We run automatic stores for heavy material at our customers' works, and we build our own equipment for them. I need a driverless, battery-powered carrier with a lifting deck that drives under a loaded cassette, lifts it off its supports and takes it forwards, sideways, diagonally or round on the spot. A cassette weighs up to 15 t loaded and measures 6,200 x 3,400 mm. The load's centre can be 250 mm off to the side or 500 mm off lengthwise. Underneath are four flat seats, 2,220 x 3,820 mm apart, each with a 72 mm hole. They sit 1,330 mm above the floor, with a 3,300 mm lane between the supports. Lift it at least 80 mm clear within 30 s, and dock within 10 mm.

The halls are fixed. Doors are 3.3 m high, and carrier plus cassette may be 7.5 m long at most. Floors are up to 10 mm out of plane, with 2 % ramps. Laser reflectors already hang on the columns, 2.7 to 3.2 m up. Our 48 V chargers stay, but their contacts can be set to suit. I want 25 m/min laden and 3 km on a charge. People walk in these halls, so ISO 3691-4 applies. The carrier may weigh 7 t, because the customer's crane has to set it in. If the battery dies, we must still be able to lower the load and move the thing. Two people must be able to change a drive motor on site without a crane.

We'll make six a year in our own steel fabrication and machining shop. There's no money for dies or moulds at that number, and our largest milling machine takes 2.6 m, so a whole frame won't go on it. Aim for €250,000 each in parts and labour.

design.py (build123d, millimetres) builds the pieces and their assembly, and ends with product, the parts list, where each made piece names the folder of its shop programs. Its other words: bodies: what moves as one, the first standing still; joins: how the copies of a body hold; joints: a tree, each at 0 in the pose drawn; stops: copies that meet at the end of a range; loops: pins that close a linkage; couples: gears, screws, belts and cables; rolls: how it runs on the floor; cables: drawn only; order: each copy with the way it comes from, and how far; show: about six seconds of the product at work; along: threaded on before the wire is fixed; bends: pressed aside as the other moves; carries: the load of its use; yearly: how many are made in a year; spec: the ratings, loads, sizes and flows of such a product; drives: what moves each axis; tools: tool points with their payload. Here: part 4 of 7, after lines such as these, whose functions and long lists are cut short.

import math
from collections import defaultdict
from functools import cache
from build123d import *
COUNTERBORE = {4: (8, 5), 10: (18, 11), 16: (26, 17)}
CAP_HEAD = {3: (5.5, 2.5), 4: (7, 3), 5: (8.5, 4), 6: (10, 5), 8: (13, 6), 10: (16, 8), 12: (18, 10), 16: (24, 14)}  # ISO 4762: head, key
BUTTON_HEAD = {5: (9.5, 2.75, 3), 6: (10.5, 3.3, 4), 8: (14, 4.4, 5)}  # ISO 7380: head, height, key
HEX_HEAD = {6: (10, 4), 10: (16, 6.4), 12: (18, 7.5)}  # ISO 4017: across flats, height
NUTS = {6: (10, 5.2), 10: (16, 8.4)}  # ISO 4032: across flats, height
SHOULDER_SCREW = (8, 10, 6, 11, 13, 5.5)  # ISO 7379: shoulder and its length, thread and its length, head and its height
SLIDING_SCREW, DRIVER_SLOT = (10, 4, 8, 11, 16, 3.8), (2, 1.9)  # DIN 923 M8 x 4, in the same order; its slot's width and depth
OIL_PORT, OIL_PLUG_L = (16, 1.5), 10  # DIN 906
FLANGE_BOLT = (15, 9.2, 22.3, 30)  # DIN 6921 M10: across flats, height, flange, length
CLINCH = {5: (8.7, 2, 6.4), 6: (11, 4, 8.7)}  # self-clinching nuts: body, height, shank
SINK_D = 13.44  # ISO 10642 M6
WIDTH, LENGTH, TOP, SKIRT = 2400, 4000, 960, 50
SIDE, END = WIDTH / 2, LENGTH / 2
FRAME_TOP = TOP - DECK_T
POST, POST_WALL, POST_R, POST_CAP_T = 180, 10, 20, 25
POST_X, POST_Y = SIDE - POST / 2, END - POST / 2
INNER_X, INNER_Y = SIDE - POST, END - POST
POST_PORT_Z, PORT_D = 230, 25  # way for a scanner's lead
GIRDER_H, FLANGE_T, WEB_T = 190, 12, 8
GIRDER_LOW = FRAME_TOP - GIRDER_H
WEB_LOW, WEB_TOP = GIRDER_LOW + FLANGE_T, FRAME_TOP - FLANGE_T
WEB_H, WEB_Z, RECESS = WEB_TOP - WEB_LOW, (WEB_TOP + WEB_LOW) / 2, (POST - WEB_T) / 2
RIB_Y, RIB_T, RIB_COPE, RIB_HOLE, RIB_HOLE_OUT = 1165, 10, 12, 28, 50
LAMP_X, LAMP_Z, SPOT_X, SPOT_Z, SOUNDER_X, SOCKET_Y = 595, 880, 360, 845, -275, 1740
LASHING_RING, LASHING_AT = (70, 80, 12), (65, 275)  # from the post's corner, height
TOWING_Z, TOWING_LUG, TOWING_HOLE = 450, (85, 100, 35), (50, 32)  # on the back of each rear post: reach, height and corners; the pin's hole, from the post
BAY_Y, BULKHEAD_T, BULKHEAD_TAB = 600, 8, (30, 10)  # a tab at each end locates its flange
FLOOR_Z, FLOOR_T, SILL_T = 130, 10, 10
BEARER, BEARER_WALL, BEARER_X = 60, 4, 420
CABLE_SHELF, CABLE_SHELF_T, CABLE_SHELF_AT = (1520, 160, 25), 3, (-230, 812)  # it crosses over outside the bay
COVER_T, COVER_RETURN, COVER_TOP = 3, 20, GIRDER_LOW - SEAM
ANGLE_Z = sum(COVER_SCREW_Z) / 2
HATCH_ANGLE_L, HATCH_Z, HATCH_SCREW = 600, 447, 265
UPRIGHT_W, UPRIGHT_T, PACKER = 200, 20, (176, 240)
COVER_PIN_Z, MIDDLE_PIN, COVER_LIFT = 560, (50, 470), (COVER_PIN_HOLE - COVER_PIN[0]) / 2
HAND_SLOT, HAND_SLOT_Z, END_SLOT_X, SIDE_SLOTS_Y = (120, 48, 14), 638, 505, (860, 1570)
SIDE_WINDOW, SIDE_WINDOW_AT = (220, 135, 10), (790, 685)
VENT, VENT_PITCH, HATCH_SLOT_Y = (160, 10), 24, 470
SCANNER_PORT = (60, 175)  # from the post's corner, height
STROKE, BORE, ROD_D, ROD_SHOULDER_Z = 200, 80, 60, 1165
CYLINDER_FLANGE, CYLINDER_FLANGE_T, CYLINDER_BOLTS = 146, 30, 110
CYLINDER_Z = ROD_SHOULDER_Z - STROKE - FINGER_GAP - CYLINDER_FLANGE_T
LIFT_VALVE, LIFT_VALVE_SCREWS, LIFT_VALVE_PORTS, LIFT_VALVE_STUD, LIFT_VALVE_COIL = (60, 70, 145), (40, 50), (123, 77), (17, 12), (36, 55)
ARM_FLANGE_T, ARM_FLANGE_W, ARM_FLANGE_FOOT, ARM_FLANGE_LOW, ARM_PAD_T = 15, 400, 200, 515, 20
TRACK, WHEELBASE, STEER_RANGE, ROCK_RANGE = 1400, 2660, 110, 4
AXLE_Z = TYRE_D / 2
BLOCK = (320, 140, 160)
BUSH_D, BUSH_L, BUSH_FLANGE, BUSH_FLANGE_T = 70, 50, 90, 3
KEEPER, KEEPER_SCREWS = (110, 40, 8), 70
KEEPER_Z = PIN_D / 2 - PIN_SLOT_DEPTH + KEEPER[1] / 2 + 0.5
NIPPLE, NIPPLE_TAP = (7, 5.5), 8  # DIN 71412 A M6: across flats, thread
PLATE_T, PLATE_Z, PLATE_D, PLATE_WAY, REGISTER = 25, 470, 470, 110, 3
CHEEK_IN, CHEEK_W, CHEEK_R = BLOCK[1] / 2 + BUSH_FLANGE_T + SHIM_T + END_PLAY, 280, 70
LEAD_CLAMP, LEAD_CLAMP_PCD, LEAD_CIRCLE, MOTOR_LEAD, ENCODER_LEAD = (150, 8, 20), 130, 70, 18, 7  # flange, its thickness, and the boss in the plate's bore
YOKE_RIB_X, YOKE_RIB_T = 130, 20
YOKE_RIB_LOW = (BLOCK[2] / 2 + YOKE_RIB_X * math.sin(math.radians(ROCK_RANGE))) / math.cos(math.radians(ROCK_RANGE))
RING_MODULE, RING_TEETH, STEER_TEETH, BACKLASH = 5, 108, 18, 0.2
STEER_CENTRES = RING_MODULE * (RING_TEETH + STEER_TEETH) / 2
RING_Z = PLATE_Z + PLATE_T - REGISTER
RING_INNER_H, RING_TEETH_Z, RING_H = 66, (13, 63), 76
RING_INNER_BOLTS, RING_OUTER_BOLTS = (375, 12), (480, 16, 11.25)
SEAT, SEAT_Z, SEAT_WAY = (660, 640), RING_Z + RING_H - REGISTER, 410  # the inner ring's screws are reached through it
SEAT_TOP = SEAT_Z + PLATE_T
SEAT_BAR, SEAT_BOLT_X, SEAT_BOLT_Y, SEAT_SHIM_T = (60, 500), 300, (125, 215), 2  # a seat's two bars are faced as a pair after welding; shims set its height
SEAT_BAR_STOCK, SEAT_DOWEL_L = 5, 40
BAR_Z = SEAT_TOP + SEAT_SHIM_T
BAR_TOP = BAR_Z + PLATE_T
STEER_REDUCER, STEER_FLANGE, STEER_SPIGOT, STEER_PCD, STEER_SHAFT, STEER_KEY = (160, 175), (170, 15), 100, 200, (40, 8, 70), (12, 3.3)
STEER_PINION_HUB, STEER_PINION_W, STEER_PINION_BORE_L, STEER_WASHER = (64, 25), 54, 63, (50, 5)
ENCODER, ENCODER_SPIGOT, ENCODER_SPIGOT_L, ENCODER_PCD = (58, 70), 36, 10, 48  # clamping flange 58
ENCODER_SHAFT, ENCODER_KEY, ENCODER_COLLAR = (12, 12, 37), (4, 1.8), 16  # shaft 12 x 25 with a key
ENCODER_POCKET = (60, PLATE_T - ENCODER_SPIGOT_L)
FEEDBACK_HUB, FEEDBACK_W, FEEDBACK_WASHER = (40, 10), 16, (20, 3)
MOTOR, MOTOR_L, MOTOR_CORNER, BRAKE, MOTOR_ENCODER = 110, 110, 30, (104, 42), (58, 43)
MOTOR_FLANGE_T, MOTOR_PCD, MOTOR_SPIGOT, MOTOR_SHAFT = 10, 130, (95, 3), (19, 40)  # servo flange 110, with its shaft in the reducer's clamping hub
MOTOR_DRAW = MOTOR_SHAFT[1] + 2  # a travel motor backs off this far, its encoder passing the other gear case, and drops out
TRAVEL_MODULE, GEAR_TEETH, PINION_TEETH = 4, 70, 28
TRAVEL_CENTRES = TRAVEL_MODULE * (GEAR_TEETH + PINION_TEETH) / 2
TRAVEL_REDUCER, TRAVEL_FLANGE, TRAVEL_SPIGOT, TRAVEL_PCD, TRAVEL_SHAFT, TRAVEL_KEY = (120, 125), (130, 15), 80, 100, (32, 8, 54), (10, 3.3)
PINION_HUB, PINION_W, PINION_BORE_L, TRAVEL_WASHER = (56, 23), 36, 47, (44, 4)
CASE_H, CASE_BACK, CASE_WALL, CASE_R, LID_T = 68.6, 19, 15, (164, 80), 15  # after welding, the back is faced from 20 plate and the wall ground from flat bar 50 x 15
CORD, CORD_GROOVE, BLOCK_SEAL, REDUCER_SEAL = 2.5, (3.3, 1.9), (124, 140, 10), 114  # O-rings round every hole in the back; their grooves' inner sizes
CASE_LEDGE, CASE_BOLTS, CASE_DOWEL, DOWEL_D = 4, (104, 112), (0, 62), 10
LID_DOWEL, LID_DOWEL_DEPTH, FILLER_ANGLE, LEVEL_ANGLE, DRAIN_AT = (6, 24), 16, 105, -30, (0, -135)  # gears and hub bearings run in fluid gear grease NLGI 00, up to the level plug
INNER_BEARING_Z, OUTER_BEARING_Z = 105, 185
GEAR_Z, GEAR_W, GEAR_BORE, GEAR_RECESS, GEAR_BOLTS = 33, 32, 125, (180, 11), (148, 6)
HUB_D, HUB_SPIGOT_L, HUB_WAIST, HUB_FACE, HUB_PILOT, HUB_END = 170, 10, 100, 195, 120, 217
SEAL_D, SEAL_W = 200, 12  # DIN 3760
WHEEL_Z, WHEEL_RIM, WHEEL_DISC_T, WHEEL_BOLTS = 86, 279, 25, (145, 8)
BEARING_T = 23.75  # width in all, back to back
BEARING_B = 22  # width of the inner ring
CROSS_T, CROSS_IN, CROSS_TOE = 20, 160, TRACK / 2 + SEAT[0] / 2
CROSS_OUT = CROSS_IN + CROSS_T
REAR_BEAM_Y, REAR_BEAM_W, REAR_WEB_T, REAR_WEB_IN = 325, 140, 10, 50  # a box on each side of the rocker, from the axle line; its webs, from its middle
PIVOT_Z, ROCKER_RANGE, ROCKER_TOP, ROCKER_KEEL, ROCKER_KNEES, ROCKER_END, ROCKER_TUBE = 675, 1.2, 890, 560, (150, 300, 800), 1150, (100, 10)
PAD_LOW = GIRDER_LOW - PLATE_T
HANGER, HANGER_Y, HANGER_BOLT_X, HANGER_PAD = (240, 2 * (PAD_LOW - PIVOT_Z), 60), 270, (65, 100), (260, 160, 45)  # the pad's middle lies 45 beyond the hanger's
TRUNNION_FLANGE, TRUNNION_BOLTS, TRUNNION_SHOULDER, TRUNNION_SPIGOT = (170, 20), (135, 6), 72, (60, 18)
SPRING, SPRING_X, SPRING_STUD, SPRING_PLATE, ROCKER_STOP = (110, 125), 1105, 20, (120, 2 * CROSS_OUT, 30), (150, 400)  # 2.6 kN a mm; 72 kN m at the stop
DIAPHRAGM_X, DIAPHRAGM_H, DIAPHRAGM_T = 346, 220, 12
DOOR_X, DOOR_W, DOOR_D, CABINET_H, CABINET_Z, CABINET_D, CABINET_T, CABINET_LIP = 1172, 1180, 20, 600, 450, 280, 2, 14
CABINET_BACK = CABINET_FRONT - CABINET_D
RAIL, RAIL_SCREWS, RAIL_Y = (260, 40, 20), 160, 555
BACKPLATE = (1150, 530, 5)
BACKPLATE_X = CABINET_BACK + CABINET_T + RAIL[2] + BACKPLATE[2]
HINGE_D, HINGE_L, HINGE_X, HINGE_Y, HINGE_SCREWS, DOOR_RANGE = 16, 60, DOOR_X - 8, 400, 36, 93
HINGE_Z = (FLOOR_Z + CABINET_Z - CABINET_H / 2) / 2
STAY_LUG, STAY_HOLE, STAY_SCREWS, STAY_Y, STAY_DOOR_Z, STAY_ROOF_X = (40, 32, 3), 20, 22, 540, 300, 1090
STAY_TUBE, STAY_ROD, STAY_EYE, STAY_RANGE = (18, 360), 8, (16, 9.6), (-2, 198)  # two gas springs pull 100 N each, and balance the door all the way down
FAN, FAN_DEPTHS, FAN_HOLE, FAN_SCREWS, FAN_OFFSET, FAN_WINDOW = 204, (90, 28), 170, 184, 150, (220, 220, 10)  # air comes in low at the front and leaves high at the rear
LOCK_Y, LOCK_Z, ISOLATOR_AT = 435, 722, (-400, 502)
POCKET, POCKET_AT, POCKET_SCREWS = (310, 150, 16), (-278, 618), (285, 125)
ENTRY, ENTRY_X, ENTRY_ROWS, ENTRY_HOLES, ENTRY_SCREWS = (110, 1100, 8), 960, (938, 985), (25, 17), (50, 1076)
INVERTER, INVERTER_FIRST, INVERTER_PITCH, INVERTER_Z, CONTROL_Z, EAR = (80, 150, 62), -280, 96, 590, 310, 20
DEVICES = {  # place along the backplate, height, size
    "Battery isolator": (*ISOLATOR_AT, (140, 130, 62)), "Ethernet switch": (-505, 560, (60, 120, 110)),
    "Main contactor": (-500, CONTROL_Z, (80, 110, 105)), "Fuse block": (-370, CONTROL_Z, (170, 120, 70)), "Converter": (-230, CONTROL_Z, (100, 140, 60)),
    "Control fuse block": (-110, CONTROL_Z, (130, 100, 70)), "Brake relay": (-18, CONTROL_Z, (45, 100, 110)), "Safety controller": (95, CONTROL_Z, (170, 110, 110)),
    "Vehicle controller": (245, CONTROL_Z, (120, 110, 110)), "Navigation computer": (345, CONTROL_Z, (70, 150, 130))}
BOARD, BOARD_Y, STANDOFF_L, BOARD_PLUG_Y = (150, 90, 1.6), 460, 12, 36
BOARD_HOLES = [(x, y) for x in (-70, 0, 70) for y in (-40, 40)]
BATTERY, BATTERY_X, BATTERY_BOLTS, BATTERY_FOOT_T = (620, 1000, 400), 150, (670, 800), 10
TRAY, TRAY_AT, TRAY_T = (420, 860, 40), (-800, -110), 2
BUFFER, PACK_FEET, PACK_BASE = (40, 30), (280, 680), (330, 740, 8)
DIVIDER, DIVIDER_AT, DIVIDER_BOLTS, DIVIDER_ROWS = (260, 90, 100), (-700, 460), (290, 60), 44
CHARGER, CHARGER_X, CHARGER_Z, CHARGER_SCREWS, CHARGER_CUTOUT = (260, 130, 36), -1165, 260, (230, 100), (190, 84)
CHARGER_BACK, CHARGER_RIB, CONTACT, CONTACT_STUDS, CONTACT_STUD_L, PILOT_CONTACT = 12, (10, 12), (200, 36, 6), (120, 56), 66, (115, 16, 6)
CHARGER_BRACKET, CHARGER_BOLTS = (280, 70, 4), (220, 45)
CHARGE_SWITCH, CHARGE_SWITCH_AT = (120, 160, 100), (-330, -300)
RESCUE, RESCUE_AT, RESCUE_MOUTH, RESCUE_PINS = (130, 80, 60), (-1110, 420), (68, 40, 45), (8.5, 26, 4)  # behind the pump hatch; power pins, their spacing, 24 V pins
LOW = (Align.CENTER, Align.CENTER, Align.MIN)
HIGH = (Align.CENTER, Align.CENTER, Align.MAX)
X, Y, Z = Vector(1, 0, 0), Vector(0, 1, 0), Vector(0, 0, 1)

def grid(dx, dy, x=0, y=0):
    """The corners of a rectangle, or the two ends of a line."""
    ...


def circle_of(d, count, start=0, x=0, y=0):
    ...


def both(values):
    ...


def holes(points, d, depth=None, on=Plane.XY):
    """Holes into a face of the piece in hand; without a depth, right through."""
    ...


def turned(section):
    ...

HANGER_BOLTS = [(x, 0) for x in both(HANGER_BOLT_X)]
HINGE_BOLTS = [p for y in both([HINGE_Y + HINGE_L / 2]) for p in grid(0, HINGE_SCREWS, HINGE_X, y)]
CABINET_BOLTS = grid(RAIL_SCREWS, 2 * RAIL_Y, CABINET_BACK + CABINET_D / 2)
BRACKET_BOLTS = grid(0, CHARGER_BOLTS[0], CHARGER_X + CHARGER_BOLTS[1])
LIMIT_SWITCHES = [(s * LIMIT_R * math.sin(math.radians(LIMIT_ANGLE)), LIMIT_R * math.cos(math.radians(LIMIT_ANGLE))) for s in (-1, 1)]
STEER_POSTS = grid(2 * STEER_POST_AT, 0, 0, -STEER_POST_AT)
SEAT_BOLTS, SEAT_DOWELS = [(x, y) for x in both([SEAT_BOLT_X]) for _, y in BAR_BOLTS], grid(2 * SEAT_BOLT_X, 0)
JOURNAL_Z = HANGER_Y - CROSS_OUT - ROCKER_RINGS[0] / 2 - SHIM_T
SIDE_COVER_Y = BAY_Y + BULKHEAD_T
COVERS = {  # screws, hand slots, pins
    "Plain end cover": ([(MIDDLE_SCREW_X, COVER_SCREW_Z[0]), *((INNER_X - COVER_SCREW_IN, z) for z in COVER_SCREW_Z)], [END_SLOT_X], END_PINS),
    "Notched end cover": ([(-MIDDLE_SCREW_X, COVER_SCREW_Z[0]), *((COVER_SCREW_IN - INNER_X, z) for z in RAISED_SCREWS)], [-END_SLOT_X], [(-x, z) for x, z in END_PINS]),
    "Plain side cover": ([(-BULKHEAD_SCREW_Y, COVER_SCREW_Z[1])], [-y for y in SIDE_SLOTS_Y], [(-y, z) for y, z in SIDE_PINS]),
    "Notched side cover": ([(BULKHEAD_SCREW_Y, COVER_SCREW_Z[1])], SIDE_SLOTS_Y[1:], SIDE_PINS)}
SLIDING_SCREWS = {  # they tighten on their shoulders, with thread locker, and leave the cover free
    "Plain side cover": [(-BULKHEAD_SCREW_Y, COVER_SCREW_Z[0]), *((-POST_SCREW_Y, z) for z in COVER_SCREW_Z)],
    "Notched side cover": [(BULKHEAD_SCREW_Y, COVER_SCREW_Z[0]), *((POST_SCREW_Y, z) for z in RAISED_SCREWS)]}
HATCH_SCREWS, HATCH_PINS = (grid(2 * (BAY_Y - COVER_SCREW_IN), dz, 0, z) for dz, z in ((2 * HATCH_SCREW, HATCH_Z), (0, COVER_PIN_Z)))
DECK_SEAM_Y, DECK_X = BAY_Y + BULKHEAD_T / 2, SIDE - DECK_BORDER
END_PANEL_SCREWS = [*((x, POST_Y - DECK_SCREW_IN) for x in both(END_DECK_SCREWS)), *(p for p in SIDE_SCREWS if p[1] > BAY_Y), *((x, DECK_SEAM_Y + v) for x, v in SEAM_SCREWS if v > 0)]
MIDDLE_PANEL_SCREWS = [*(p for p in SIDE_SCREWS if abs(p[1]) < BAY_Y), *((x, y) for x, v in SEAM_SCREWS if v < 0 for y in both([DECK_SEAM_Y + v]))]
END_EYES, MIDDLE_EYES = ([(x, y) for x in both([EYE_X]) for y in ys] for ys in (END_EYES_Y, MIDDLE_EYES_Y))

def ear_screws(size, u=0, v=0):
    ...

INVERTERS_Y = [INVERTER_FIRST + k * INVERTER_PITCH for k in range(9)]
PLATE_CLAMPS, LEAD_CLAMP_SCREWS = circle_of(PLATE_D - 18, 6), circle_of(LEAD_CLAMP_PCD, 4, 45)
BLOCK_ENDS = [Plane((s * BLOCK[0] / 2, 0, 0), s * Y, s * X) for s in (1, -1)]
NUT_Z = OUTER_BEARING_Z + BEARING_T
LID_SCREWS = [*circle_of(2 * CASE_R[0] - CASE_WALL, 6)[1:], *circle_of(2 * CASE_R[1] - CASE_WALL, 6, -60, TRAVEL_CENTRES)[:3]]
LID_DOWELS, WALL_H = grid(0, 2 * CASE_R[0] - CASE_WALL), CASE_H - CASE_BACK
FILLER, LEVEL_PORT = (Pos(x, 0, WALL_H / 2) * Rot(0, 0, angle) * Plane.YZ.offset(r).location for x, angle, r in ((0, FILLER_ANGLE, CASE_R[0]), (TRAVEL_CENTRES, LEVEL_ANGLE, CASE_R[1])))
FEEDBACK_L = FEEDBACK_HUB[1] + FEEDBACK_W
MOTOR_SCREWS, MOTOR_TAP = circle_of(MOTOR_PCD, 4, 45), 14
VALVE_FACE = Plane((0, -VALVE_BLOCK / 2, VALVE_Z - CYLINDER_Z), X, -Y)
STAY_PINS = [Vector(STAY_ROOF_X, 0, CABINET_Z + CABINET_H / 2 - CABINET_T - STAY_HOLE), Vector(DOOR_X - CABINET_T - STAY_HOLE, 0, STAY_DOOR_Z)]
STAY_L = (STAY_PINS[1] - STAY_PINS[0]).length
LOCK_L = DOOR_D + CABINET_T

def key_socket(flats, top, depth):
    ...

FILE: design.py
def make_cap_screw(d, length):
    head, key = CAP_HEAD[d]
    with BuildPart() as screw:
        Cylinder(head / 2, d, align=LOW)
        Cylinder(d / 2, length, align=HIGH)
        key_socket(key, d, 0.55 * d)
    return screw.part


def make_button_screw(d, length):
    head, height, key = BUTTON_HEAD[d]
    with BuildPart() as screw:
        revolve(turned([(0, -length), (d, -length), (d, 0), (head, 0), (head, 0.15 * height), (0.8 * head, 0.65 * height), (0.5 * head, height), (0, height)]), Axis.Z)
        key_socket(key, height, 0.6 * height)
    return screw.part


def make_hex_bolt(d, length):
    flats, height = HEX_HEAD[d]
    with BuildPart() as bolt:
        with BuildSketch():
            RegularPolygon(flats / 2, 6, major_radius=False)
        extrude(amount=height)
        Cylinder(d / 2, length, align=HIGH)
    return bolt.part


def make_rod_bolt():
    flats, height, flange, length = FLANGE_BOLT
    with BuildPart() as bolt:
        with BuildSketch():
            RegularPolygon(flats / 2, 6, major_radius=False)
        extrude(amount=height)
        revolve(turned([(0, -length), (10, -length), (10, 0), (flange, 0), (flange, 1.5), (flats - 1, 3), (0, 3)]), Axis.Z)
    return bolt.part


def make_countersunk_screw(d, length):
    with BuildPart() as screw:
        revolve(turned([(0, -length), (d, -length), (d, (d - SINK_D) / 2), (SINK_D, 0), (0, 0)]), Axis.Z)
        key_socket(4, 0, 2.5)
    return screw.part


def make_set_screw(d, length):
    with BuildPart() as screw:
        Cylinder(d / 2, length, align=HIGH)
        key_socket(d / 2, 0, 3)
    return screw.part


NUT_H = NUTS[10][1]


def hex_nut(d, flats, height):
    with BuildPart() as nut:
        with BuildSketch():
            RegularPolygon(flats / 2, 6, major_radius=False)
            Circle(d / 2, mode=Mode.SUBTRACT)
        extrude(amount=height)
    return nut.part


def make_nut(d):
    return hex_nut(d, *NUTS[d])


def make_stay_pin():
    shoulder, length, d, thread_l, head, height = SHOULDER_SCREW
    with BuildPart() as screw:
        revolve(turned([(0, -thread_l), (d, -thread_l, 0.6), (d, 0), (shoulder, 0), (shoulder, length), (head, length), (head, length + height, 0.5), (0, length + height)]), Axis.Z)
        key_socket(4, length + height, 3.3)
    return screw.part


def make_sliding_screw():
    shoulder, length, d, thread_l, head, height = SLIDING_SCREW
    with BuildPart() as screw:
        revolve(turned([(0, -thread_l), (d, -thread_l, 0.6), (d, 0), (shoulder, 0), (shoulder, length), (head, length), (head, length + height, 1), (0, length + height)]), Axis.Z)
        with Locations((0, 0, length + height)):
            Box(head, *DRIVER_SLOT, align=HIGH, mode=Mode.SUBTRACT)
    return screw.part


def make_oil_plug():
    with BuildPart() as plug:
        Cylinder(OIL_PORT[0] / 2, OIL_PLUG_L, align=HIGH)
        key_socket(8, 0, 5)
    return plug.part


def make_breather():
    with BuildPart() as breather:
        with BuildSketch():
            RegularPolygon(9.5, 6, major_radius=False)
        extrude(amount=7)
        revolve(turned([(0, -OIL_PLUG_L), (OIL_PORT[0], -OIL_PLUG_L, 1), (OIL_PORT[0], 9), (18, 9), (18, 18, 2), (0, 18)]), Axis.Z)
    return breather.part


def make_clinch_nut(d):
    body, height, shank = CLINCH[d]
    with BuildPart() as nut:
        Cylinder(body / 2, height, align=LOW)
        Cylinder(shank / 2, 0.9, align=HIGH)
        holes([(0, 0)], d)
    return nut.part


def make_grease_nipple():
    flats, thread = NIPPLE
    with BuildPart() as nipple:
        with BuildSketch():
            RegularPolygon(flats / 2, 6, major_radius=False)
        extrude(amount=3)
        revolve(turned([(0, -thread), (6, -thread, 0.6), (6, 3), (5, 4.5), (5, 6), (6.5, 7), (6.5, 8), (3, 10.5), (0, 10.5)]), Axis.Z)
    return nipple.part


def make_dowel(d, length):
    with BuildPart() as dowel:
        Cylinder(d / 2, length, align=LOW)
        chamfer(dowel.edges(), d / 10)
    return dowel.part


def make_board_standoff():
    with BuildPart() as standoff:
        with BuildSketch():
            RegularPolygon(2.75, 6, major_radius=False)
        extrude(amount=STANDOFF_L)
        Cylinder(1.5, 6, align=HIGH)
        holes([(0, 0)], 3, 7, Plane.XY.offset(STANDOFF_L))
    return standoff.part


# ---------------------------------------------------------------- Where each copy stands, and the order of assembly

PLACES, BODIES, JOINS, ORDER = defaultdict(list), defaultdict(list, chassis=[]), [], []
JOINTS, COUPLES, STOPS, DRIVES, WHEELS = [], [], [], [], []
HALF_TURNS = [Rot(0, 0, 0), Rot(0, 0, 180)]


def at(origin, z=Z, x=None):
    """A place by its origin and axes; on an upright face, Y points up."""
    x = x if x is not None else X if abs(z.Z) > 0.99 else Z.cross(z)
    return Plane(Vector(origin), x, z).location


def axis(frame, way=Z):
    return Plane(frame).from_local_coords(way) - frame.position


def numbers(vector):
    return [round(v, 4) + 0.0 for v in vector]


def place(piece, where, body="chassis"):
    PLACES[piece].append(where)
    BODIES[body].append(f"{piece}-{len(PLACES[piece])}")
    return BODIES[body][-1]


def bring(steps, names, way=None, travel=300):
    """One step; way is the direction that it comes from, or a list of straight moves from its place outward."""
    moves = {} if way is None else {"path": [numbers(m) for m in way]} if isinstance(way, list) else {"from": numbers(way), "travel": travel}
    steps.append({"put": names, **moves})


def put(steps, piece, where, way=None, travel=300, body="chassis", on=(), by="weld"):
    name = place(piece, where, body)
    bring(steps, [name], way, travel)
    JOINS.extend([name, other, by] for other in on)
    return name


def fasten(steps, piece, frame, points, body="chassis", travel=60):
    """Screws whose heads bear on the frame's XY plane. Those of the wheel modules, pins, rods and mast go in with thread locker."""
    names = [place(piece, frame * Pos(*p), body) for p in points]
    bring(steps, names, travel if isinstance(travel, list) else axis(frame), travel)
    return names


def offer(steps, name, inner, way=None, travel=300):
    """A group that is built aside, and then goes in as one."""
    steps.append({"group": name, "steps": inner})
    bring(steps, ["@" + name], way, travel)


def under(frame, z=0):
    """The frame turned over at that height; its X stays."""
    return frame * Pos(0, 0, z) * Rot(180, 0, 0)


def with_nuts(steps, piece, where, way, size, face, points, travel=100):
    """A sheet that gets its clinch nuts before it goes in."""
    inner = []
    sheet = put(inner, piece, where)
    for point in points:
        put(inner, f"Clinch nut M{size}", face * Pos(*point), axis(face), 10, on=[sheet], by="press")
    offer(steps, sheet.lower(), inner, way, travel)
    return sheet


def hinge(name, on, point, way, **more):
    JOINTS.append({"name": name, "type": "hinge", "on": on, "moves": name, "at": numbers(point), "axis": numbers(way), **more})


def girder(steps, kind, web_at, flange_at):
    web = put(steps, f"{kind} web", web_at)
    top = put(steps, f"{kind} top flange", flange_at * Pos(0, 0, WEB_TOP), Z, on=[web])
    return [web, top, put(steps, f"{kind} bottom flange", flange_at * Pos(0, 0, GIRDER_LOW), -Z, on=[web])]


def side_girder(turn, name, way):
    steps = []
    parts = girder(steps, "Side", turn * at((POST_X - WEB_T / 2, 0, 0), X), turn * at((POST_X, 0, 0), Z, Y))
    for y in both([RIB_Y]):
        put(steps, "Girder rib", turn * at((POST_X + WEB_T / 2, y + RIB_T / 2, WEB_Z), -Y), axis(turn, X), on=parts)
    offer(ORDER, name, steps, way)
    return parts


def across(y, thickness):
    """A plate that stands across the vehicle, from y to y + thickness."""
    return at((0, y + thickness, 0), -Y)


def cross_beam_fittings(steps, y, webs, body):
    """Between and under the two webs that carry a pair of wheel modules."""
    for s in (-1, 1):
        put(steps, "Diaphragm", at((s * (DIAPHRAGM_X - DIAPHRAGM_T / 2), y, BAR_TOP + DIAPHRAGM_H / 2), s * X), Z, 400, body, webs)
        for x in both([SEAT_BOLT_X]):
            put(steps, "Seat bar", Pos(s * TRACK / 2 + x, y, BAR_Z), -Z, 100, body, webs)


# The frame is welded from the right girder across; the front beam, like the rocker, is welded and milled aside
FRONT_Y, REAR_Y = -WHEELBASE / 2, WHEELBASE / 2
right_girder = side_girder(HALF_TURNS[0], "right girder", None)
steps, front_webs = [], [place("Front cross web", across(FRONT_Y + y, CROSS_T)) for y in (CROSS_IN, -CROSS_OUT)]
bring(steps, front_webs)
cross_beam_fittings(steps, FRONT_Y, front_webs, "chassis")
offer(ORDER, "front beam", steps, -X)
rear_beams = []
for turn, s in zip(HALF_TURNS, (1, -1)):
    steps, y = [], REAR_Y + s * REAR_BEAM_Y
    bottom = put(steps, "Rear cross flange", Pos(0, y, GIRDER_LOW))
    webs = [put(steps, "Rear cross web", across(y + v, REAR_WEB_T), Z, on=[bottom]) for v in (-REAR_WEB_IN - REAR_WEB_T, REAR_WEB_IN)]
    rear_beams.append((webs, put(steps, "Rear cross flange", Pos(0, y, WEB_TOP), Z, on=webs), bottom))
    put(steps, "Hanger pad", Pos(0, REAR_Y, PAD_LOW) * turn * Pos(0, HANGER_Y), -Z, on=[bottom])
    offer(ORDER, f"rear beam {len(rear_beams)}", steps, -X)
bulkheads = [put(ORDER, "Bulkhead", across(y, BULKHEAD_T), -X, on=right_girder) for y in (-BAY_Y - BULKHEAD_T, BAY_Y)]
left_girder = side_girder(HALF_TURNS[1], "left girder", -X)
JOINS.extend([plate, part, "weld"] for plate in front_webs for part in right_girder + left_girder)
JOINS.extend([plate, part, "weld"] for plate in bulkheads for part in left_girder)
for webs, *flanges in rear_beams:
    for side_web, *side_flanges in (right_girder, left_girder):
        JOINS.extend([*pair, "weld"] for pair in (*((web, side_web) for web in webs), *zip(flanges, side_flanges)))
for s, bulkhead in zip((-1, 1), bulkheads):
    put(ORDER, "Cable shelf", Pos(CABLE_SHELF_AT[0], s * (SIDE_COVER_Y + CABLE_SHELF[1] / 2), CABLE_SHELF_AT[1]), Z, on=[bulkhead])
    put(ORDER, "Bulkhead flange", Pos(0, s * DECK_SEAM_Y, WEB_TOP), Z, on=[bulkhead, right_girder[1], left_girder[1]])

CORNERS = [(1, 1), (-1, 1), (-1, -1), (1, -1)]
posts = {}
for k, (sx, sy) in enumerate(CORNERS):
    frame, steps = Pos(sx * POST_X, sy * POST_Y, 0) * Rot(0, 0, 90 * k), []
    posts[sx, sy] = put(steps, "Scanner post" if sx == sy else "Corner post", frame)
    put(steps, "Post cap", frame * Pos(0, 0, CYLINDER_Z - POST_CAP_T), Z, on=[posts[sx, sy]])
    put(steps, "Post foot", frame * Pos(0, 0, SKIRT), -Z, on=[posts[sx, sy]])
    if sx != sy:
        put(steps, "Lashing ring", at((sx * SIDE, sy * (END - LASHING_AT[0]), LASHING_AT[1]), sx * X), sx * X, 30, on=[posts[sx, sy]])
    if sy > 0:
        put(steps, "Towing lug", at((sx * POST_X, END, TOWING_Z), X, Y), Y, 30, on=[posts[sx, sy]])
    offer(ORDER, f"post {k + 1}", steps, sy * Y)
    JOINS.extend([posts[sx, sy], part, "weld"] for part in (right_girder if sx > 0 else left_girder))

for turn, sy, name in zip(HALF_TURNS, (-1, 1), ("front girder", "rear girder")):
    steps = []
    parts = girder(steps, "End", turn * across(-POST_Y - WEB_T / 2, WEB_T), turn * Pos(0, -POST_Y, 0))
    if sy < 0:
        put(steps, "Outrigger pad", across(-END, ARM_PAD_T), -Y, on=parts[1:])
    upright = put(steps, "End upright", turn * across(COVER_T - END, UPRIGHT_T), -Z, on=parts[2:])
    if sy < 0:
        put(steps, "Outrigger packer", across(-END, COVER_T), -Y, on=[upright])
    offer(ORDER, name, steps, sy * Y)
    JOINS.extend([posts[sx, sy], part, "weld"] for sx in (-1, 1) for part in parts)

rocker_stops = [put(ORDER, "Rocker stop", Pos(x, REAR_Y, PAD_LOW), -Z, on=side[2:]) for x, side in zip(both([SPRING_X]), (left_girder, right_girder))]

bay_floor = put(ORDER, "Bay floor", Pos(0, 0, FLOOR_Z - FLOOR_T), -Z, on=bulkheads)
for s in (-1, 1):
    put(ORDER, "Floor bearer", at((s * BEARER_X, 0, FLOOR_Z - FLOOR_T - BEARER / 2), Y), -Z, on=[bay_floor, *bulkheads])
    put(ORDER, "Sill", at((s * (SIDE - SILL_T), 0, (FLOOR_Z - FLOOR_T + SKIRT) / 2), s * X), s * X, on=[bay_floor, *bulkheads])
    put(ORDER, "Hatch angle", at((COVER_T - SIDE, s * BAY_Y, HATCH_Z), (-s * Y).cross(X), -s * Y), -X, on=[bulkheads[s > 0]])
for turn, s in zip(HALF_TURNS, (1, -1)):
    for piece, corner, away, inward, member in (
            ("Cover angle", (INNER_X, COVER_T - END), -X, Y, posts[s, -s]), ("Guard angle", (-INNER_X, COVER_T - END), X, Y, posts[-s, -s]),
            ("Cover angle", (SIDE - COVER_T, -INNER_Y), Y, -X, posts[s, -s]), ("Guard angle", (SIDE - COVER_T, INNER_Y), -Y, -X, posts[s, s]),
            ("Cover angle", (SIDE - COVER_T, -SIDE_COVER_Y), -Y, -X, bulkheads[s < 0]), ("Cover angle", (SIDE - COVER_T, SIDE_COVER_Y), Y, -X, bulkheads[s > 0])):
        put(ORDER, piece, turn * at((*corner, ANGLE_Z), away.cross(inward), away), -s * inward, on=[member])


def reducer(steps, kind, frame, body, shaft_body, way, shaft_turn=0):
    shaft = place(f"{kind} shaft", frame * Rot(0, 0, shaft_turn), shaft_body)
    bring(steps, [place(f"{kind} reducer", frame, body), shaft], way, 100)
    return shaft


def servo(steps, kind, flange, body, way, screws_way=30):
    motor = put(steps, f"{kind} motor", flange, way, 100, body)
    fasten(steps, "Cap screw M8x20", under(flange, -MOTOR_FLANGE_T), MOTOR_SCREWS, body, screws_way)
    return motor


def wheel_end(steps, name, end, axle, stub):
    """Gear case, gearmotor, hub and wheel on one end of an axle block."""
    wheel, pinion_body, out = f"{name} wheel", f"{name} pinion", axis(end)
    drive, half_pitch, inner = end * Pos(TRAVEL_CENTRES, 0, 0), 180 / PINION_TEETH, []
    back = put(inner, "Gear case back", end, body=axle)
    wall = put(inner, "Gear case wall", end * Pos(0, 0, CASE_BACK), out, 60, axle, [back])
    for point in LID_DOWELS:
        put(inner, "Lid dowel", end * Pos(*point, CASE_H - LID_DOWEL[1] / 2), out, 40, axle, [wall], "press")
    for piece, port in (("Breather", Pos(0, 0, CASE_BACK) * FILLER), ("Oil plug", Pos(0, 0, CASE_BACK) * LEVEL_PORT), ("Oil plug", under(Pos(*DRAIN_AT)))):
        fasten(inner, piece, end * port, [(0, 0)], axle)
    for piece, frame in (("Block seal", end), ("Reducer seal", drive)):
        put(inner, piece, frame * Pos(0, 0, CORD_GROOVE[1] / 2), -out, 20, axle)
    shaft = reducer(inner, "Travel", drive, axle, pinion_body, -out, half_pitch)
    fasten(inner, "Cap screw M8x35", drive * Pos(0, 0, CASE_BACK), circle_of(TRAVEL_PCD, 4, 45), axle, 100)
    seat = drive * Rot(0, 0, half_pitch) * Pos(0, 0, TRAVEL_SHAFT[1])
    pinion = put(inner, "Travel pinion", seat, out, 100, pinion_body)
    put(inner, "Travel washer", seat * Pos(0, 0, PINION_BORE_L), out, 50, pinion_body)
    fasten(inner, "Hex bolt M12x30", seat * Pos(0, 0, PINION_BORE_L + TRAVEL_WASHER[1]), [(0, 0)], pinion_body)
    offer(steps, f"{name} drive", inner, out, 380)
    fasten(steps, "Cap screw M12x40", end * Pos(0, 0, CASE_BACK), grid(*CASE_BOLTS), axle, 240)

    bearings, inner = [under(end, INNER_BEARING_Z + BEARING_T), end * Pos(0, 0, OUTER_BEARING_Z)], []
    put(steps, "Bearing cone", bearings[0], out, 150, axle, [stub], "press")
    put(steps, "Bearing spacer", end * Pos(0, 0, INNER_BEARING_Z + BEARING_B), out, 150, axle)
    hub = put(inner, "Wheel hub", end, body=wheel)
    for bearing in bearings:
        put(inner, "Bearing cup", bearing, axis(bearing), 100, wheel, [hub], "press")
    gear = put(inner, "Wheel gear", end * Pos(0, 0, GEAR_Z), -out, 60, wheel)
    fasten(inner, "Cap screw M10x35", under(end, GEAR_Z + GEAR_RECESS[1]), circle_of(*GEAR_BOLTS), wheel)
    offer(steps, f"{name} hub", inner, out, 220)
    put(steps, "Bearing cone", bearings[1], out, 80, axle, [stub], "press")
    put(steps, "Hub locknut", end * Pos(0, 0, NUT_Z), out, 40, axle)
    put(steps, "Hub cap", end * Pos(0, 0, HUB_END), out, 40, wheel, [hub], "press")

    inner = []
    lid = put(inner, "Gear case lid", end * Pos(0, 0, CASE_H), body=axle)
    put(inner, "Hub seal", end * Pos(0, 0, CASE_H + LID_T - SEAL_W), out, 40, axle, [lid], "press")
    offer(steps, f"{name} lid", inner, out, 200)
    fasten(steps, "Countersunk screw M6x25", end * Pos(0, 0, CASE_H + LID_T), LID_SCREWS, axle, 200)

    rim, inner = end * Pos(0, 0, WHEEL_Z), []
    centre = put(inner, "Wheel centre", rim, body=wheel)
    band, tyre = place("Tyre band", rim, wheel), place("Tyre", rim, wheel)
    bring(inner, [band, tyre], -out, 220)
    JOINS.append([band, centre, "press"])
    offer(steps, wheel, inner, out, 200)
    fasten(steps, "Cap screw M12x45", end * Pos(0, 0, HUB_FACE + WHEEL_DISC_T), circle_of(*WHEEL_BOLTS), wheel, 100)
    motor = servo(steps, "Travel", drive * Pos(0, 0, -TRAVEL_REDUCER[1]), axle, [-out * MOTOR_DRAW, -Z * 320], [-out * (MOTOR_L + BRAKE[1] + 13), -Z * 320])

    hinge(wheel, axle, end.position, X)
    hinge(pinion_body, axle, drive.position, X)
    COUPLES.append({"follows": pinion_body, "drive": wheel, "ratio": -GEAR_TEETH / PINION_TEETH, "between": [pinion, gear]})
    DRIVES.append({"joint": wheel, "by": [motor, shaft], "rated": 360, "peak": 900, "speed": 150, "brake": True})  # 4 N m x 40 x 2.5 x 0.9
    WHEELS.append([wheel, tyre])

def wheel_module(name, x, y, carrier):
    """A steered twin-wheel module with its seat, built aside; two dowels place it under the frame, and eight screws from above hold it."""
    base, steps = Pos(x, y, 0), []
    yoke, axle, steer_pinion, feedback = (f"{name} {part}" for part in ("steering", "axle", "steering pinion", "feedback"))
    hinge(yoke, carrier, base.position, Z, range=[-STEER_RANGE, STEER_RANGE])
    hinge(axle, yoke, (x, y, AXLE_Z), Y, range=[-ROCK_RANGE, ROCK_RANGE], holds_by="load")  # it follows the floor
    cheek_frames = [base * at((0, s * CHEEK_IN, AXLE_Z), s * Y) for s in (-1, 1)]
    cheeks = [put(steps, "Yoke cheek", cheek_frames[0], body=yoke)]
    ribs = [put(steps, "Yoke rib", base * at((s * (YOKE_RIB_X - YOKE_RIB_T), 0, AXLE_Z + YOKE_RIB_LOW), s * X), Y, 100, yoke, cheeks) for s in (-1, 1)]
    cheeks.append(put(steps, "Yoke cheek", cheek_frames[1], Y, 100, yoke, ribs))
    put(steps, "Turning plate", base * Pos(0, 0, PLATE_Z), Z, 100, yoke, cheeks + ribs)
    put(steps, "Lead clamp", base * Pos(0, 0, RING_Z), Z, 50, yoke)
    fasten(steps, "Cap screw M6x20", base * Pos(0, 0, RING_Z + LEAD_CLAMP[1]), LEAD_CLAMP_SCREWS, yoke)

    middle, inner = base * Pos(0, 0, AXLE_Z), []
    block = put(inner, "Axle block", middle, body=axle)
    ends, stubs = [middle * end.location for end in BLOCK_ENDS], []
    for s, end in zip((1, -1), ends):
        put(inner, "Pivot bush", middle * at((0, s * BLOCK[1] / 2, 0), s * Y), s * Y, 80, axle, [block], "press")
        put(inner, "Pivot shim", middle * at((0, s * (BLOCK[1] / 2 + BUSH_FLANGE_T), 0), s * Y), s * Y, 40, axle)
        stubs.append(put(inner, "Stub axle", end, axis(end), 120, axle, [block], "press"))
        put(inner, "Case dowel", end * Pos(*CASE_DOWEL, -15), axis(end), 260, axle, [block], "press")
    fasten(inner, "Grease nipple", under(middle, -BLOCK[2] / 2), [(0, 0)], axle)
    offer(steps, axle, inner, -Z, 200)
    lug = cheek_frames[1] * Pos(0, 0, PLATE_T)
    put(steps, "Axle pin", lug, Y, 300, yoke)
    put(steps, "Pin keeper", lug * Pos(0, KEEPER_Z, 0), axis(lug, X), 220, yoke)
    fasten(steps, "Cap screw M10x25", lug * Pos(0, KEEPER_Z, KEEPER[2]), grid(KEEPER_SCREWS, 0), yoke)

    drive, sense = (base * Pos(0, s * STEER_CENTRES, PLATE_Z) for s in (1, -1))
    seat, inner = drive * Pos(0, 0, STEER_SHAFT[1]), []
    shaft = reducer(inner, "Steering", drive, yoke, steer_pinion, None)
    motor = servo(inner, "Steering", drive * Pos(0, 0, -STEER_REDUCER[1]) * Rot(0, 0, -90), yoke, -Z)
    pinion = put(inner, "Steering pinion", seat, Z, 80, steer_pinion)
    put(inner, "Steering washer", seat * Pos(0, 0, STEER_PINION_BORE_L), Z, 50, steer_pinion)
    fasten(inner, "Hex bolt M12x30", seat * Pos(0, 0, STEER_PINION_BORE_L + STEER_WASHER[1]), [(0, 0)], steer_pinion)
    offer(steps, f"{name} steering drive", inner, [-Z * 6, Y * 200])
    fasten(steps, "Cap screw M10x35", under(drive, -STEER_FLANGE[1]), circle_of(STEER_PCD, 4, 45), yoke)
    sunk = sense * Pos(0, 0, ENCODER_POCKET[1])
    bring(steps, [place("Steering encoder", sunk, yoke), place("Encoder shaft", sunk, feedback)], -Z, 100)
    fasten(steps, "Cap screw M4x12", sense * Pos(0, 0, PLATE_T - COUNTERBORE[4][1]), circle_of(ENCODER_PCD, 3, 90), yoke, 100)
    seat = sunk * Pos(0, 0, ENCODER_SHAFT[1])
    follower = put(steps, "Feedback pinion", seat, Z, 80, feedback)
    put(steps, "Feedback washer", seat * Pos(0, 0, FEEDBACK_L), Z, 30, feedback)
    fasten(steps, "Cap screw M4x12", seat * Pos(0, 0, FEEDBACK_L + FEEDBACK_WASHER[1]), [(0, 0)], feedback)

    for side, end, stub in zip(("right", "left"), ends, stubs):
        wheel_end(steps, f"{name} {side}", end, axle, stub)
    ring = place("Slewing outer ring", base * Pos(0, 0, RING_Z), carrier)
    bring(steps, [ring, place("Slewing inner ring", base * Pos(0, 0, RING_Z), yoke)], Z, 100)
    fasten(steps, "Cap screw M16x70", base * Pos(0, 0, RING_Z + RING_INNER_H - COUNTERBORE[16][1]), circle_of(*RING_INNER_BOLTS), yoke, 120)

    top, inner = base * Pos(0, 0, SEAT_TOP), []
    plate = put(inner, "Module seat", base * Pos(0, 0, SEAT_Z), body=carrier)
    for point in SEAT_DOWELS:
        put(inner, "Seat dowel", top * Pos(*point, -SEAT_DOWEL_L / 2), Z, 40, carrier, [plate], "press")
    bring(inner, [place("Steering stop", base * Pos(*p, SEAT_Z), carrier) for p in STEER_POSTS], -Z, 100)
    fasten(inner, "Cap screw M16x50", top, STEER_POSTS, carrier, 100)
    fasten(inner, "Limit switch", top, LIMIT_SWITCHES, carrier)
    offer(steps, f"{name} seat", inner, Z, 120)
    fasten(steps, "Cap screw M16x50", top, circle_of(*RING_OUTER_BOLTS), carrier, 100)
    bring(steps, [place("Seat shim", top * Pos(u, 0), carrier) for u in both([SEAT_BOLT_X])], Z, 50)
    offer(ORDER, f"{name} module", steps, -Z, 650)
    fasten(ORDER, "Cap screw M16x50", base * Pos(0, 0, BAR_TOP), SEAT_BOLTS, carrier, 100)

    STOPS.extend({"joint": axle, "at": s * ROCK_RANGE, "between": [block, rib]} for s, rib in zip((1, -1), ribs))
    for body, frame, wheel in ((steer_pinion, drive, pinion), (feedback, sense, follower)):
        hinge(body, yoke, frame.position, Z)
        COUPLES.append({"follows": body, "drive": yoke, "ratio": RING_TEETH / STEER_TEETH, "between": [wheel, ring]})
    DRIVES.append({"joint": yoke, "by": [motor, shaft], "rated": 2000, "peak": 3600, "speed": 20, "brake": True})  # 4 N m x 120 x 6 x 0.7


# The rear modules stand on a sprung rocker, so that every wheel stays down on an uneven floor
steps = []
tube = put(steps, "Rocker tube", at((0, REAR_Y, PIVOT_Z), Y), body="rocker")
rocker_webs = [put(steps, "Rocker web", across(REAR_Y + y, CROSS_T), s * Y, 100, "rocker", [tube]) for s, y in ((-1, -CROSS_OUT), (1, CROSS_IN))]
cross_beam_fittings(steps, REAR_Y, rocker_webs, "rocker")
rocker_springs = []
for x in both([SPRING_X]):
    put(steps, "Spring plate", Pos(x, REAR_Y, BAR_TOP - SPRING_PLATE[2] / 2), -Z, 100, "rocker", rocker_webs)
    rocker_springs += fasten(steps, "Rocker spring", Pos(x, REAR_Y, BAR_TOP), [(0, 0)], "rocker", 130)
for s in (-1, 1):
    flange, bearing, inner = at((0, REAR_Y + s * CROSS_OUT, PIVOT_Z), s * Y), at((0, REAR_Y + s * HANGER_Y, PIVOT_Z), s * Y), []
    trunnion = put(steps, "Rocker pin", flange, s * Y, 60, "rocker")
    fasten(steps, "Cap screw M16x40", flange * Pos(0, 0, TRUNNION_FLANGE[1]), circle_of(*TRUNNION_BOLTS), "rocker", 120)
    put(steps, "Pivot shim", flange * Pos(0, 0, JOURNAL_Z), s * Y, 80, "rocker")
    hanger = put(inner, "Rocker hanger", bearing)
    rings = [place("Rocker outer ring", bearing), place("Rocker inner ring", bearing, "rocker")]
    bring(inner, rings, -s * Y, 80)
    JOINS.extend([ring, other, "press"] for ring, other in zip(rings, (hanger, trunnion)))
    offer(steps, hanger.lower(), inner, s * Y, 80)
offer(ORDER, "rocker", steps, -Z, 950)
for y in both([HANGER_Y]):
    fasten(ORDER, "Cap screw M16x150", under(Pos(0, REAR_Y + y), PAD_LOW - HANGER[1]), HANGER_BOLTS, travel=200)
hinge("rocker", "chassis", (0, REAR_Y, PIVOT_Z), Y, range=[-ROCKER_RANGE, ROCKER_RANGE], holds_by="load")
STOPS.extend({"joint": "rocker", "at": s * ROCKER_RANGE, "between": [rocker_webs[0], stop]} for s, stop in zip((1, -1), rocker_stops))

MODULES = {"FL": (-TRACK / 2, FRONT_Y, "chassis"), "FR": (TRACK / 2, FRONT_Y, "chassis"), "RL": (-TRACK / 2, REAR_Y, "rocker"), "RR": (TRACK / 2, REAR_Y, "rocker")}
for name, module in MODULES.items():
    wheel_module(name, *module)

# Hydraulics and battery
barrels, rods, VALVE_FRAMES = [], [], []
for sx, sy in CORNERS:
    if sx == sy:
        for port in (at((sx * INNER_X, sy * POST_Y, POST_PORT_Z), -sx * X), at((sx * (SIDE - SCANNER_PORT[0]), sy * END, SCANNER_PORT[1]), sy * Y)):
            put(ORDER, "Post grommet", port, axis(port), 20)
    frame = Pos(sx * POST_X, sy * POST_Y, CYLINDER_Z) * HALF_TURNS[sy < 0]
    barrels.append(place("Cylinder barrel", frame))
    rods.append(place("Cylinder rod", frame, "lift"))
    bring(ORDER, [barrels[-1], rods[-1]], Z, 680)
    fasten(ORDER, "Cap screw M16x35", frame * Pos(0, 0, CYLINDER_FLANGE_T - COUNTERBORE[16][1]), grid(CYLINDER_BOLTS, CYLINDER_BOLTS), travel=100)
    VALVE_FRAMES.append(frame * VALVE_FACE.location)
    put(ORDER, "Lift valve", VALVE_FRAMES[-1], -sy * Y, 80)
    fasten(ORDER, "Cap screw M8x160", VALVE_FRAMES[-1] * Pos(0, 0, LIFT_VALVE[2]), grid(*LIFT_VALVE_SCREWS), travel=170)
JOINTS.append({"name": "lift", "type": "slide", "on": "chassis", "moves": "lift", "at": [POST_X, POST_Y, TOP], "axis": [0, 0, 1], "range": [-STROKE, 0]})
STOPS.extend({"joint": "lift", "at": z, "between": [rods[0], barrels[0]]} for z in (-STROKE, 0))
DRIVES.append({"joint": "lift", "by": [barrels[0], rods[0]], "rated": 200000, "peak": 280000, "speed": 10, "brake": True})

TRAY_FRAME = Pos(*TRAY_AT, FLOOR_Z)
PACK_FRAME = TRAY_FRAME * Pos(0, 0, TRAY_T + BUFFER[1])
put(ORDER, "Drip tray", TRAY_FRAME, Z, 900)
fasten(ORDER, "Rubber buffer", TRAY_FRAME * Pos(0, 0, TRAY_T), grid(*PACK_FEET))
put(ORDER, "Power pack", PACK_FRAME, Z, 900)
fasten(ORDER, "Cap screw M8x16", PACK_FRAME * Pos(0, 0, PACK_BASE[2]), grid(*PACK_FEET))
put(ORDER, "Flow divider", Pos(*DIVIDER_AT, FLOOR_Z), Z, 900)
fasten(ORDER, "Cap screw M8x16", Pos(*DIVIDER_AT, FLOOR_Z + 8), grid(*DIVIDER_BOLTS))
put(ORDER, "Battery", Pos(BATTERY_X, 0, FLOOR_Z), Z, 900)
fasten(ORDER, "Cap screw M10x20", Pos(BATTERY_X, 0, FLOOR_Z + BATTERY_FOOT_T), grid(*BATTERY_BOLTS))
CHARGE_SWITCH_FRAME, CHARGER_FRAME, steps = Pos(*CHARGE_SWITCH_AT, FLOOR_Z), at((CHARGER_X, 0, CHARGER_Z), -X), []
put(ORDER, "Charge contactor", CHARGE_SWITCH_FRAME, Z, 900)
fasten(ORDER, "Button screw M5x10", CHARGE_SWITCH_FRAME * Pos(0, 0, 4), ear_screws(CHARGE_SWITCH), travel=150)
RESCUE_FRAME = Pos(*RESCUE_AT, FLOOR_Z)
put(ORDER, "Rescue socket", RESCUE_FRAME, -X, 200)
fasten(ORDER, "Button screw M5x10", RESCUE_FRAME * Pos(0, 0, 4), ear_screws(RESCUE), travel=150)
put(steps, "Charging bracket", CHARGER_FRAME)
contacts = [place("Charging contact", CHARGER_FRAME * Pos(0, v, CHARGER[2])) for v in both([CONTACT_STUDS[1] / 2])]
bring(steps, [place("Charging block", CHARGER_FRAME), *contacts, place("Pilot contact", CHARGER_FRAME * Pos(PILOT_CONTACT[0], 0, CHARGER[2]))], -X, 80)
fasten(steps, "Nut M10", under(CHARGER_FRAME, -CHARGER_BACK), grid(*CONTACT_STUDS))
fasten(steps, "Button screw M8x16", under(CHARGER_FRAME, -CHARGER_BRACKET[2]), grid(*CHARGER_SCREWS))
offer(ORDER, "charging plate", steps, -X, 150)
fasten(ORDER, "Button screw M8x12", Pos(0, 0, FLOOR_Z + CHARGER_BRACKET[2]), BRACKET_BOLTS, travel=[Z * 240, -X * 200])

# Cabinet
CABINET, BACKPLATE_FACE = at((CABINET_BACK, 0, CABINET_Z), X), at((BACKPLATE_X, 0, 0), X)
ENTRY_FRAME, fitting, inner = Pos(ENTRY_X, 0, CABINET_Z + CABINET_H / 2), [], []
CABINET_ENDS = [at((CABINET_BACK + CABINET_D / 2, s * DOOR_W / 2, CABINET_Z), s * Y, X) for s in (-1, 1)]
FAN_FRAMES = [end * Pos(0, -FAN_OFFSET) for end in CABINET_ENDS]
cabinet = put(fitting, "Cabinet shell", CABINET)
for s, end, fan in zip((-1, 1), CABINET_ENDS, FAN_FRAMES):
    put(fitting, "Mounting rail", at((CABINET_BACK + CABINET_T, s * RAIL_Y, CABINET_Z), X, Z), X, 320, on=[cabinet])
    put(fitting, "Mounting rail", Pos(CABINET_BACK + CABINET_D / 2, s * RAIL_Y, FLOOR_Z), -Z, 50, on=[cabinet])
    JOINS.append([with_nuts(fitting, "Cabinet end", end, s * Y, 5, under(fan), grid(FAN_SCREWS, FAN_SCREWS)), cabinet, "weld"])
put(fitting, "Cable entry", ENTRY_FRAME, Z, 50)
fasten(fitting, "Button screw M5x10", under(ENTRY_FRAME, -CABINET_T), grid(*ENTRY_SCREWS), travel=[-Z * 60, X * 300])
put(inner, "Backplate", at((BACKPLATE_X - BACKPLATE[2], 0, CABINET_Z), X))
INVERTERS = ["FL travel", "FL steering", "FR travel", "FR steering", "pump", "RR steering", "RR travel", "RL steering", "RL travel"]
bring(inner, [place(f"{use.split()[-1].capitalize()} inverter", BACKPLATE_FACE * Pos(y, INVERTER_Z)) for use, y in zip(INVERTERS, INVERTERS_Y)], X, 150)
bring(inner, [place(name, BACKPLATE_FACE * Pos(y, z)) for name, (y, z, size) in DEVICES.items()], X, 150)
ears = [p for y in INVERTERS_Y for p in ear_screws(INVERTER, y, INVERTER_Z)] + [p for y, z, size in DEVICES.values() for p in ear_screws(size, y, z)]
fasten(inner, "Button screw M5x10", BACKPLATE_FACE * Pos(0, 0, 4), ears, travel=150)
BOARD_FRAME = BACKPLATE_FACE * Pos(BOARD_Y, CONTROL_Z, STANDOFF_L)
fasten(inner, "Board standoff", BOARD_FRAME * Pos(0, 0, -STANDOFF_L), BOARD_HOLES)
put(inner, "Signal board", BOARD_FRAME, X, 150)
fasten(inner, "Cap screw M3x6", BOARD_FRAME * Pos(0, 0, BOARD[2]), BOARD_HOLES)
offer(fitting, "backplate", inner, X, 400)
fasten(fitting, "Button screw M8x16", BACKPLATE_FACE, grid(2 * RAIL_Y, RAIL_SCREWS, 0, CABINET_Z), travel=300)


def control(steps, piece, frame, panel, body="chassis", back="Contact block", legend=True, way=None):
    """A 22 mm control from the front of a panel, with its contacts or its nut from behind."""
    out = axis(frame)
    if legend:
        put(steps, "Legend plate", frame, out, 20, body)
    put(steps, piece, frame * Pos(0, 0, 1.5 * legend), out, 30, body)
    put(steps, back, under(frame, -panel), way or -out, 30, body)


steps, locks = [], []
door = put(steps, "Cabinet door", at((DOOR_X, 0, CABINET_Z), -X), body="door")
HINGE_FRAMES = [at((HINGE_X, s * HINGE_Y, HINGE_Z), -s * Y) for s in (-1, 1)]
for frame in HINGE_FRAMES:
    put(steps, "Hinge socket half", frame, -Z, 40, "door", [door])
DOOR_LUGS, ROOF_LUGS = ([at(pin + s * Y * STAY_Y, s * Y, s * way) for s in (-1, 1)] for pin, way in ((STAY_PINS[1], -Z), (STAY_PINS[0], X)))  # each at its hole
for lug in DOOR_LUGS:
    put(steps, "Stay lug", lug * Pos(0, -STAY_HOLE), -X, 40, "door", [door])
put(steps, "Door gasket", at((DOOR_X - CABINET_T, 0, CABINET_Z), -X), -X, 40, "door", [door], "glue")
for k, (y, z) in enumerate(grid(2 * LOCK_Y, 0, 0, LOCK_Z), 1):
    frame, lock = at((DOOR_X, y, z), X), f"lock {k}"
    housing, spindle = place("Lock housing", frame, "door"), place("Lock spindle", frame, lock)
    bring(steps, [housing, spindle], X, 40)
    put(steps, "Panel nut", under(frame, -CABINET_T), -X, 40, "door")
    locks.append((lock, frame, put(steps, "Lock tongue", frame, -X, 20, lock), housing, spindle))
    fasten(steps, "Button screw M5x10", under(frame, -LOCK_L - 4), [(0, 0)], lock)
control(steps, "Isolator knob", at((DOOR_X, *ISOLATOR_AT), X), CABINET_T, "door", "Panel nut", legend=False)
put(steps, "Plan pocket", under(at((DOOR_X, *POCKET_AT), X), -CABINET_T), -X, 40, "door")
fasten(steps, "Button screw M5x10", at((DOOR_X, *POCKET_AT), X), grid(*POCKET_SCREWS), "door")
for frame in HINGE_FRAMES:
    put(steps, "Hinge pin half", frame, -axis(frame), 60)
LOOPS, stay_way = [], (STAY_PINS[1] - STAY_PINS[0]).normalized()
for k, (door_lug, roof_lug) in enumerate(zip(DOOR_LUGS, ROOF_LUGS), 1):
    out, tube_body, rod_body = axis(door_lug), f"stay {k}", f"stay {k} rod"
    eye, foot = at(roof_lug.position - out * SHOULDER_SCREW[1] / 2, stay_way, Y), roof_lug * Pos(0, -STAY_HOLE)
    stay = [place("Stay tube", eye, tube_body), place("Stay rod", eye, rod_body)]
    bring(steps, stay, -X, 60)
    with_nuts(steps, "Stay bracket", foot, out, 5, foot * Plane.ZX.offset(STAY_LUG[2]).location, grid(0, STAY_SCREWS, STAY_HOLE), 10)
    for lug, body in ((door_lug, "door"), (roof_lug, "chassis")):
        fasten(steps, "Stay pin", under(lug), [(0, 0)], body, 30)
        fasten(steps, "Nut M6", lug * Pos(0, 0, STAY_LUG[2]), [(0, 0)], body, 15)
    hinge(tube_body, "chassis", eye.position, Y)
    JOINTS.append({"name": rod_body, "type": "slide", "on": tube_body, "moves": rod_body, "at": numbers(eye.position), "axis": numbers(stay_way), "range": list(STAY_RANGE)})
    STOPS.extend({"joint": rod_body, "at": end, "between": stay} for end in STAY_RANGE)
    LOOPS.append({"between": [rod_body, "door"], "at": numbers(eye.position + stay_way * STAY_L), "axis": [0, 1, 0]})
offer(fitting, "door", steps, [-Z * 14, X * 150])
fasten(fitting, "Button screw M5x10", Pos(0, 0, CABINET_Z + CABINET_H / 2), grid(STAY_SCREWS, 2 * (STAY_Y + STAY_HOLE), STAY_ROOF_X))
offer(ORDER, "cabinet", fitting, X, 400)
for piece, fan in zip(("Filter fan", "Exit filter"), FAN_FRAMES):
    put(ORDER, piece, fan * Pos(0, 0, CABINET_T), axis(fan), 100)
    fasten(ORDER, "Button screw M5x10", fan * Pos(0, 0, CABINET_T + 4), grid(FAN_SCREWS, FAN_SCREWS), travel=120)
fasten(ORDER, "Cap screw M8x20", under(Pos(), FLOOR_Z - FLOOR_T), CABINET_BOLTS, travel=100)
fasten(ORDER, "Cap screw M6x20", under(Pos(), FLOOR_Z - FLOOR_T), HINGE_BOLTS, travel=100)
hinge("door", "chassis", (HINGE_X, 0, HINGE_Z), Y, range=[0, DOOR_RANGE], after={lock[0]: 90 for lock in locks}, holds_by=[locks[0][2], cabinet])
STOPS.extend([{"joint": "door", "at": 0, "between": [door, cabinet]}, {"joint": "door", "at": DOOR_RANGE, "between": [door, bay_floor]}])
for lock, frame, tongue, housing, spindle in locks:
    hinge(lock, "door", frame.position, X, holds_by=[spindle, housing])  # its own stop, after a quarter turn, is inside it


def hang_cover(piece, face, screws, slots, pins, pane=False):
    inner, out = [], axis(face)
    cover = put(inner, piece, face)
    for point in pins:
        put(inner, "Cover pin", under(face * Pos(*point), -COVER_T), -out, 40, on=[cover])
    for u in slots:
        put(inner, "Grip pocket", face * Pos(u, HAND_SLOT_Z, -COVER_T), -out, 40, on=[cover], by="glue")
    if pane:
        put(inner, "Side pane", face * Pos(*SIDE_WINDOW_AT, -COVER_T), -out, 40, on=[cover], by="glue")
    offer(ORDER, cover.lower(), inner, [Z * COVER_LIFT, out * 100])
    fasten(ORDER, "Button screw M8x12", face, screws)
    if piece in SLIDING_SCREWS:
        fasten(ORDER, "Sliding screw", face * Pos(0, 0, -COVER_T), SLIDING_SCREWS[piece])


def lay_panel(piece, turn, screws, eyes):
    inner = []
    panel = put(inner, piece, turn * Pos(0, 0, FRAME_TOP))
    for point in eyes:
        put(inner, "Eye pad", under(turn * Pos(*point), FRAME_TOP), -Z, 20, on=[panel])
    fasten(inner, "Set screw M10x12", turn * Pos(0, 0, TOP), eyes)
    offer(ORDER, panel.lower(), inner, Z)
    fasten(ORDER, "Countersunk screw M6x16", turn * Pos(0, 0, TOP), screws)


# Lamps, covers, scanners and deck
END_WEB, SIDE_WEB = at((0, -POST_Y - WEB_T / 2, 0), -Y), at((POST_X + WEB_T / 2, 0, 0), X)
GUARD_FRAMES = [turn * Pos(SIDE, END, 0) * Rot(0, 0, 45) for turn in HALF_TURNS]
for turn in HALF_TURNS:
    fasten(ORDER, "Marker lamp", turn * END_WEB, [(LAMP_X, LAMP_Z)], travel=120)
    fasten(ORDER, "Marker lamp", turn * SIDE_WEB, [(0, LAMP_Z)], travel=120)
    fasten(ORDER, "Sounder", turn * END_WEB, [(SOUNDER_X, WEB_Z)], travel=120)
    fasten(ORDER, "Lead socket", turn * SIDE_WEB, grid(2 * SOCKET_Y, 0, 0, LAMP_Z), travel=120)
    bring(ORDER, [place(piece, turn * END_WEB * Pos(SPOT_X, SPOT_Z)) for piece in ("Spot lamp", "Spot lens")], axis(turn, -Y), 120)
    for piece, fittings in COVERS.items():
        face = turn * (at((0, -END, 0), -Y) if "end" in piece else at((SIDE, 0, 0), X))
        hang_cover(piece.replace("end", "front") if turn is HALF_TURNS[0] else piece, face, *fittings, pane=piece == "Notched side cover")
    lay_panel("End deck panel", turn, END_PANEL_SCREWS, END_EYES)
lay_panel("Middle deck panel", HALF_TURNS[0], MIDDLE_PANEL_SCREWS, MIDDLE_EYES)
hang_cover("Pump hatch", at((-SIDE, 0, 0), -X), HATCH_SCREWS, both([HATCH_SLOT_Y]), HATCH_PINS)
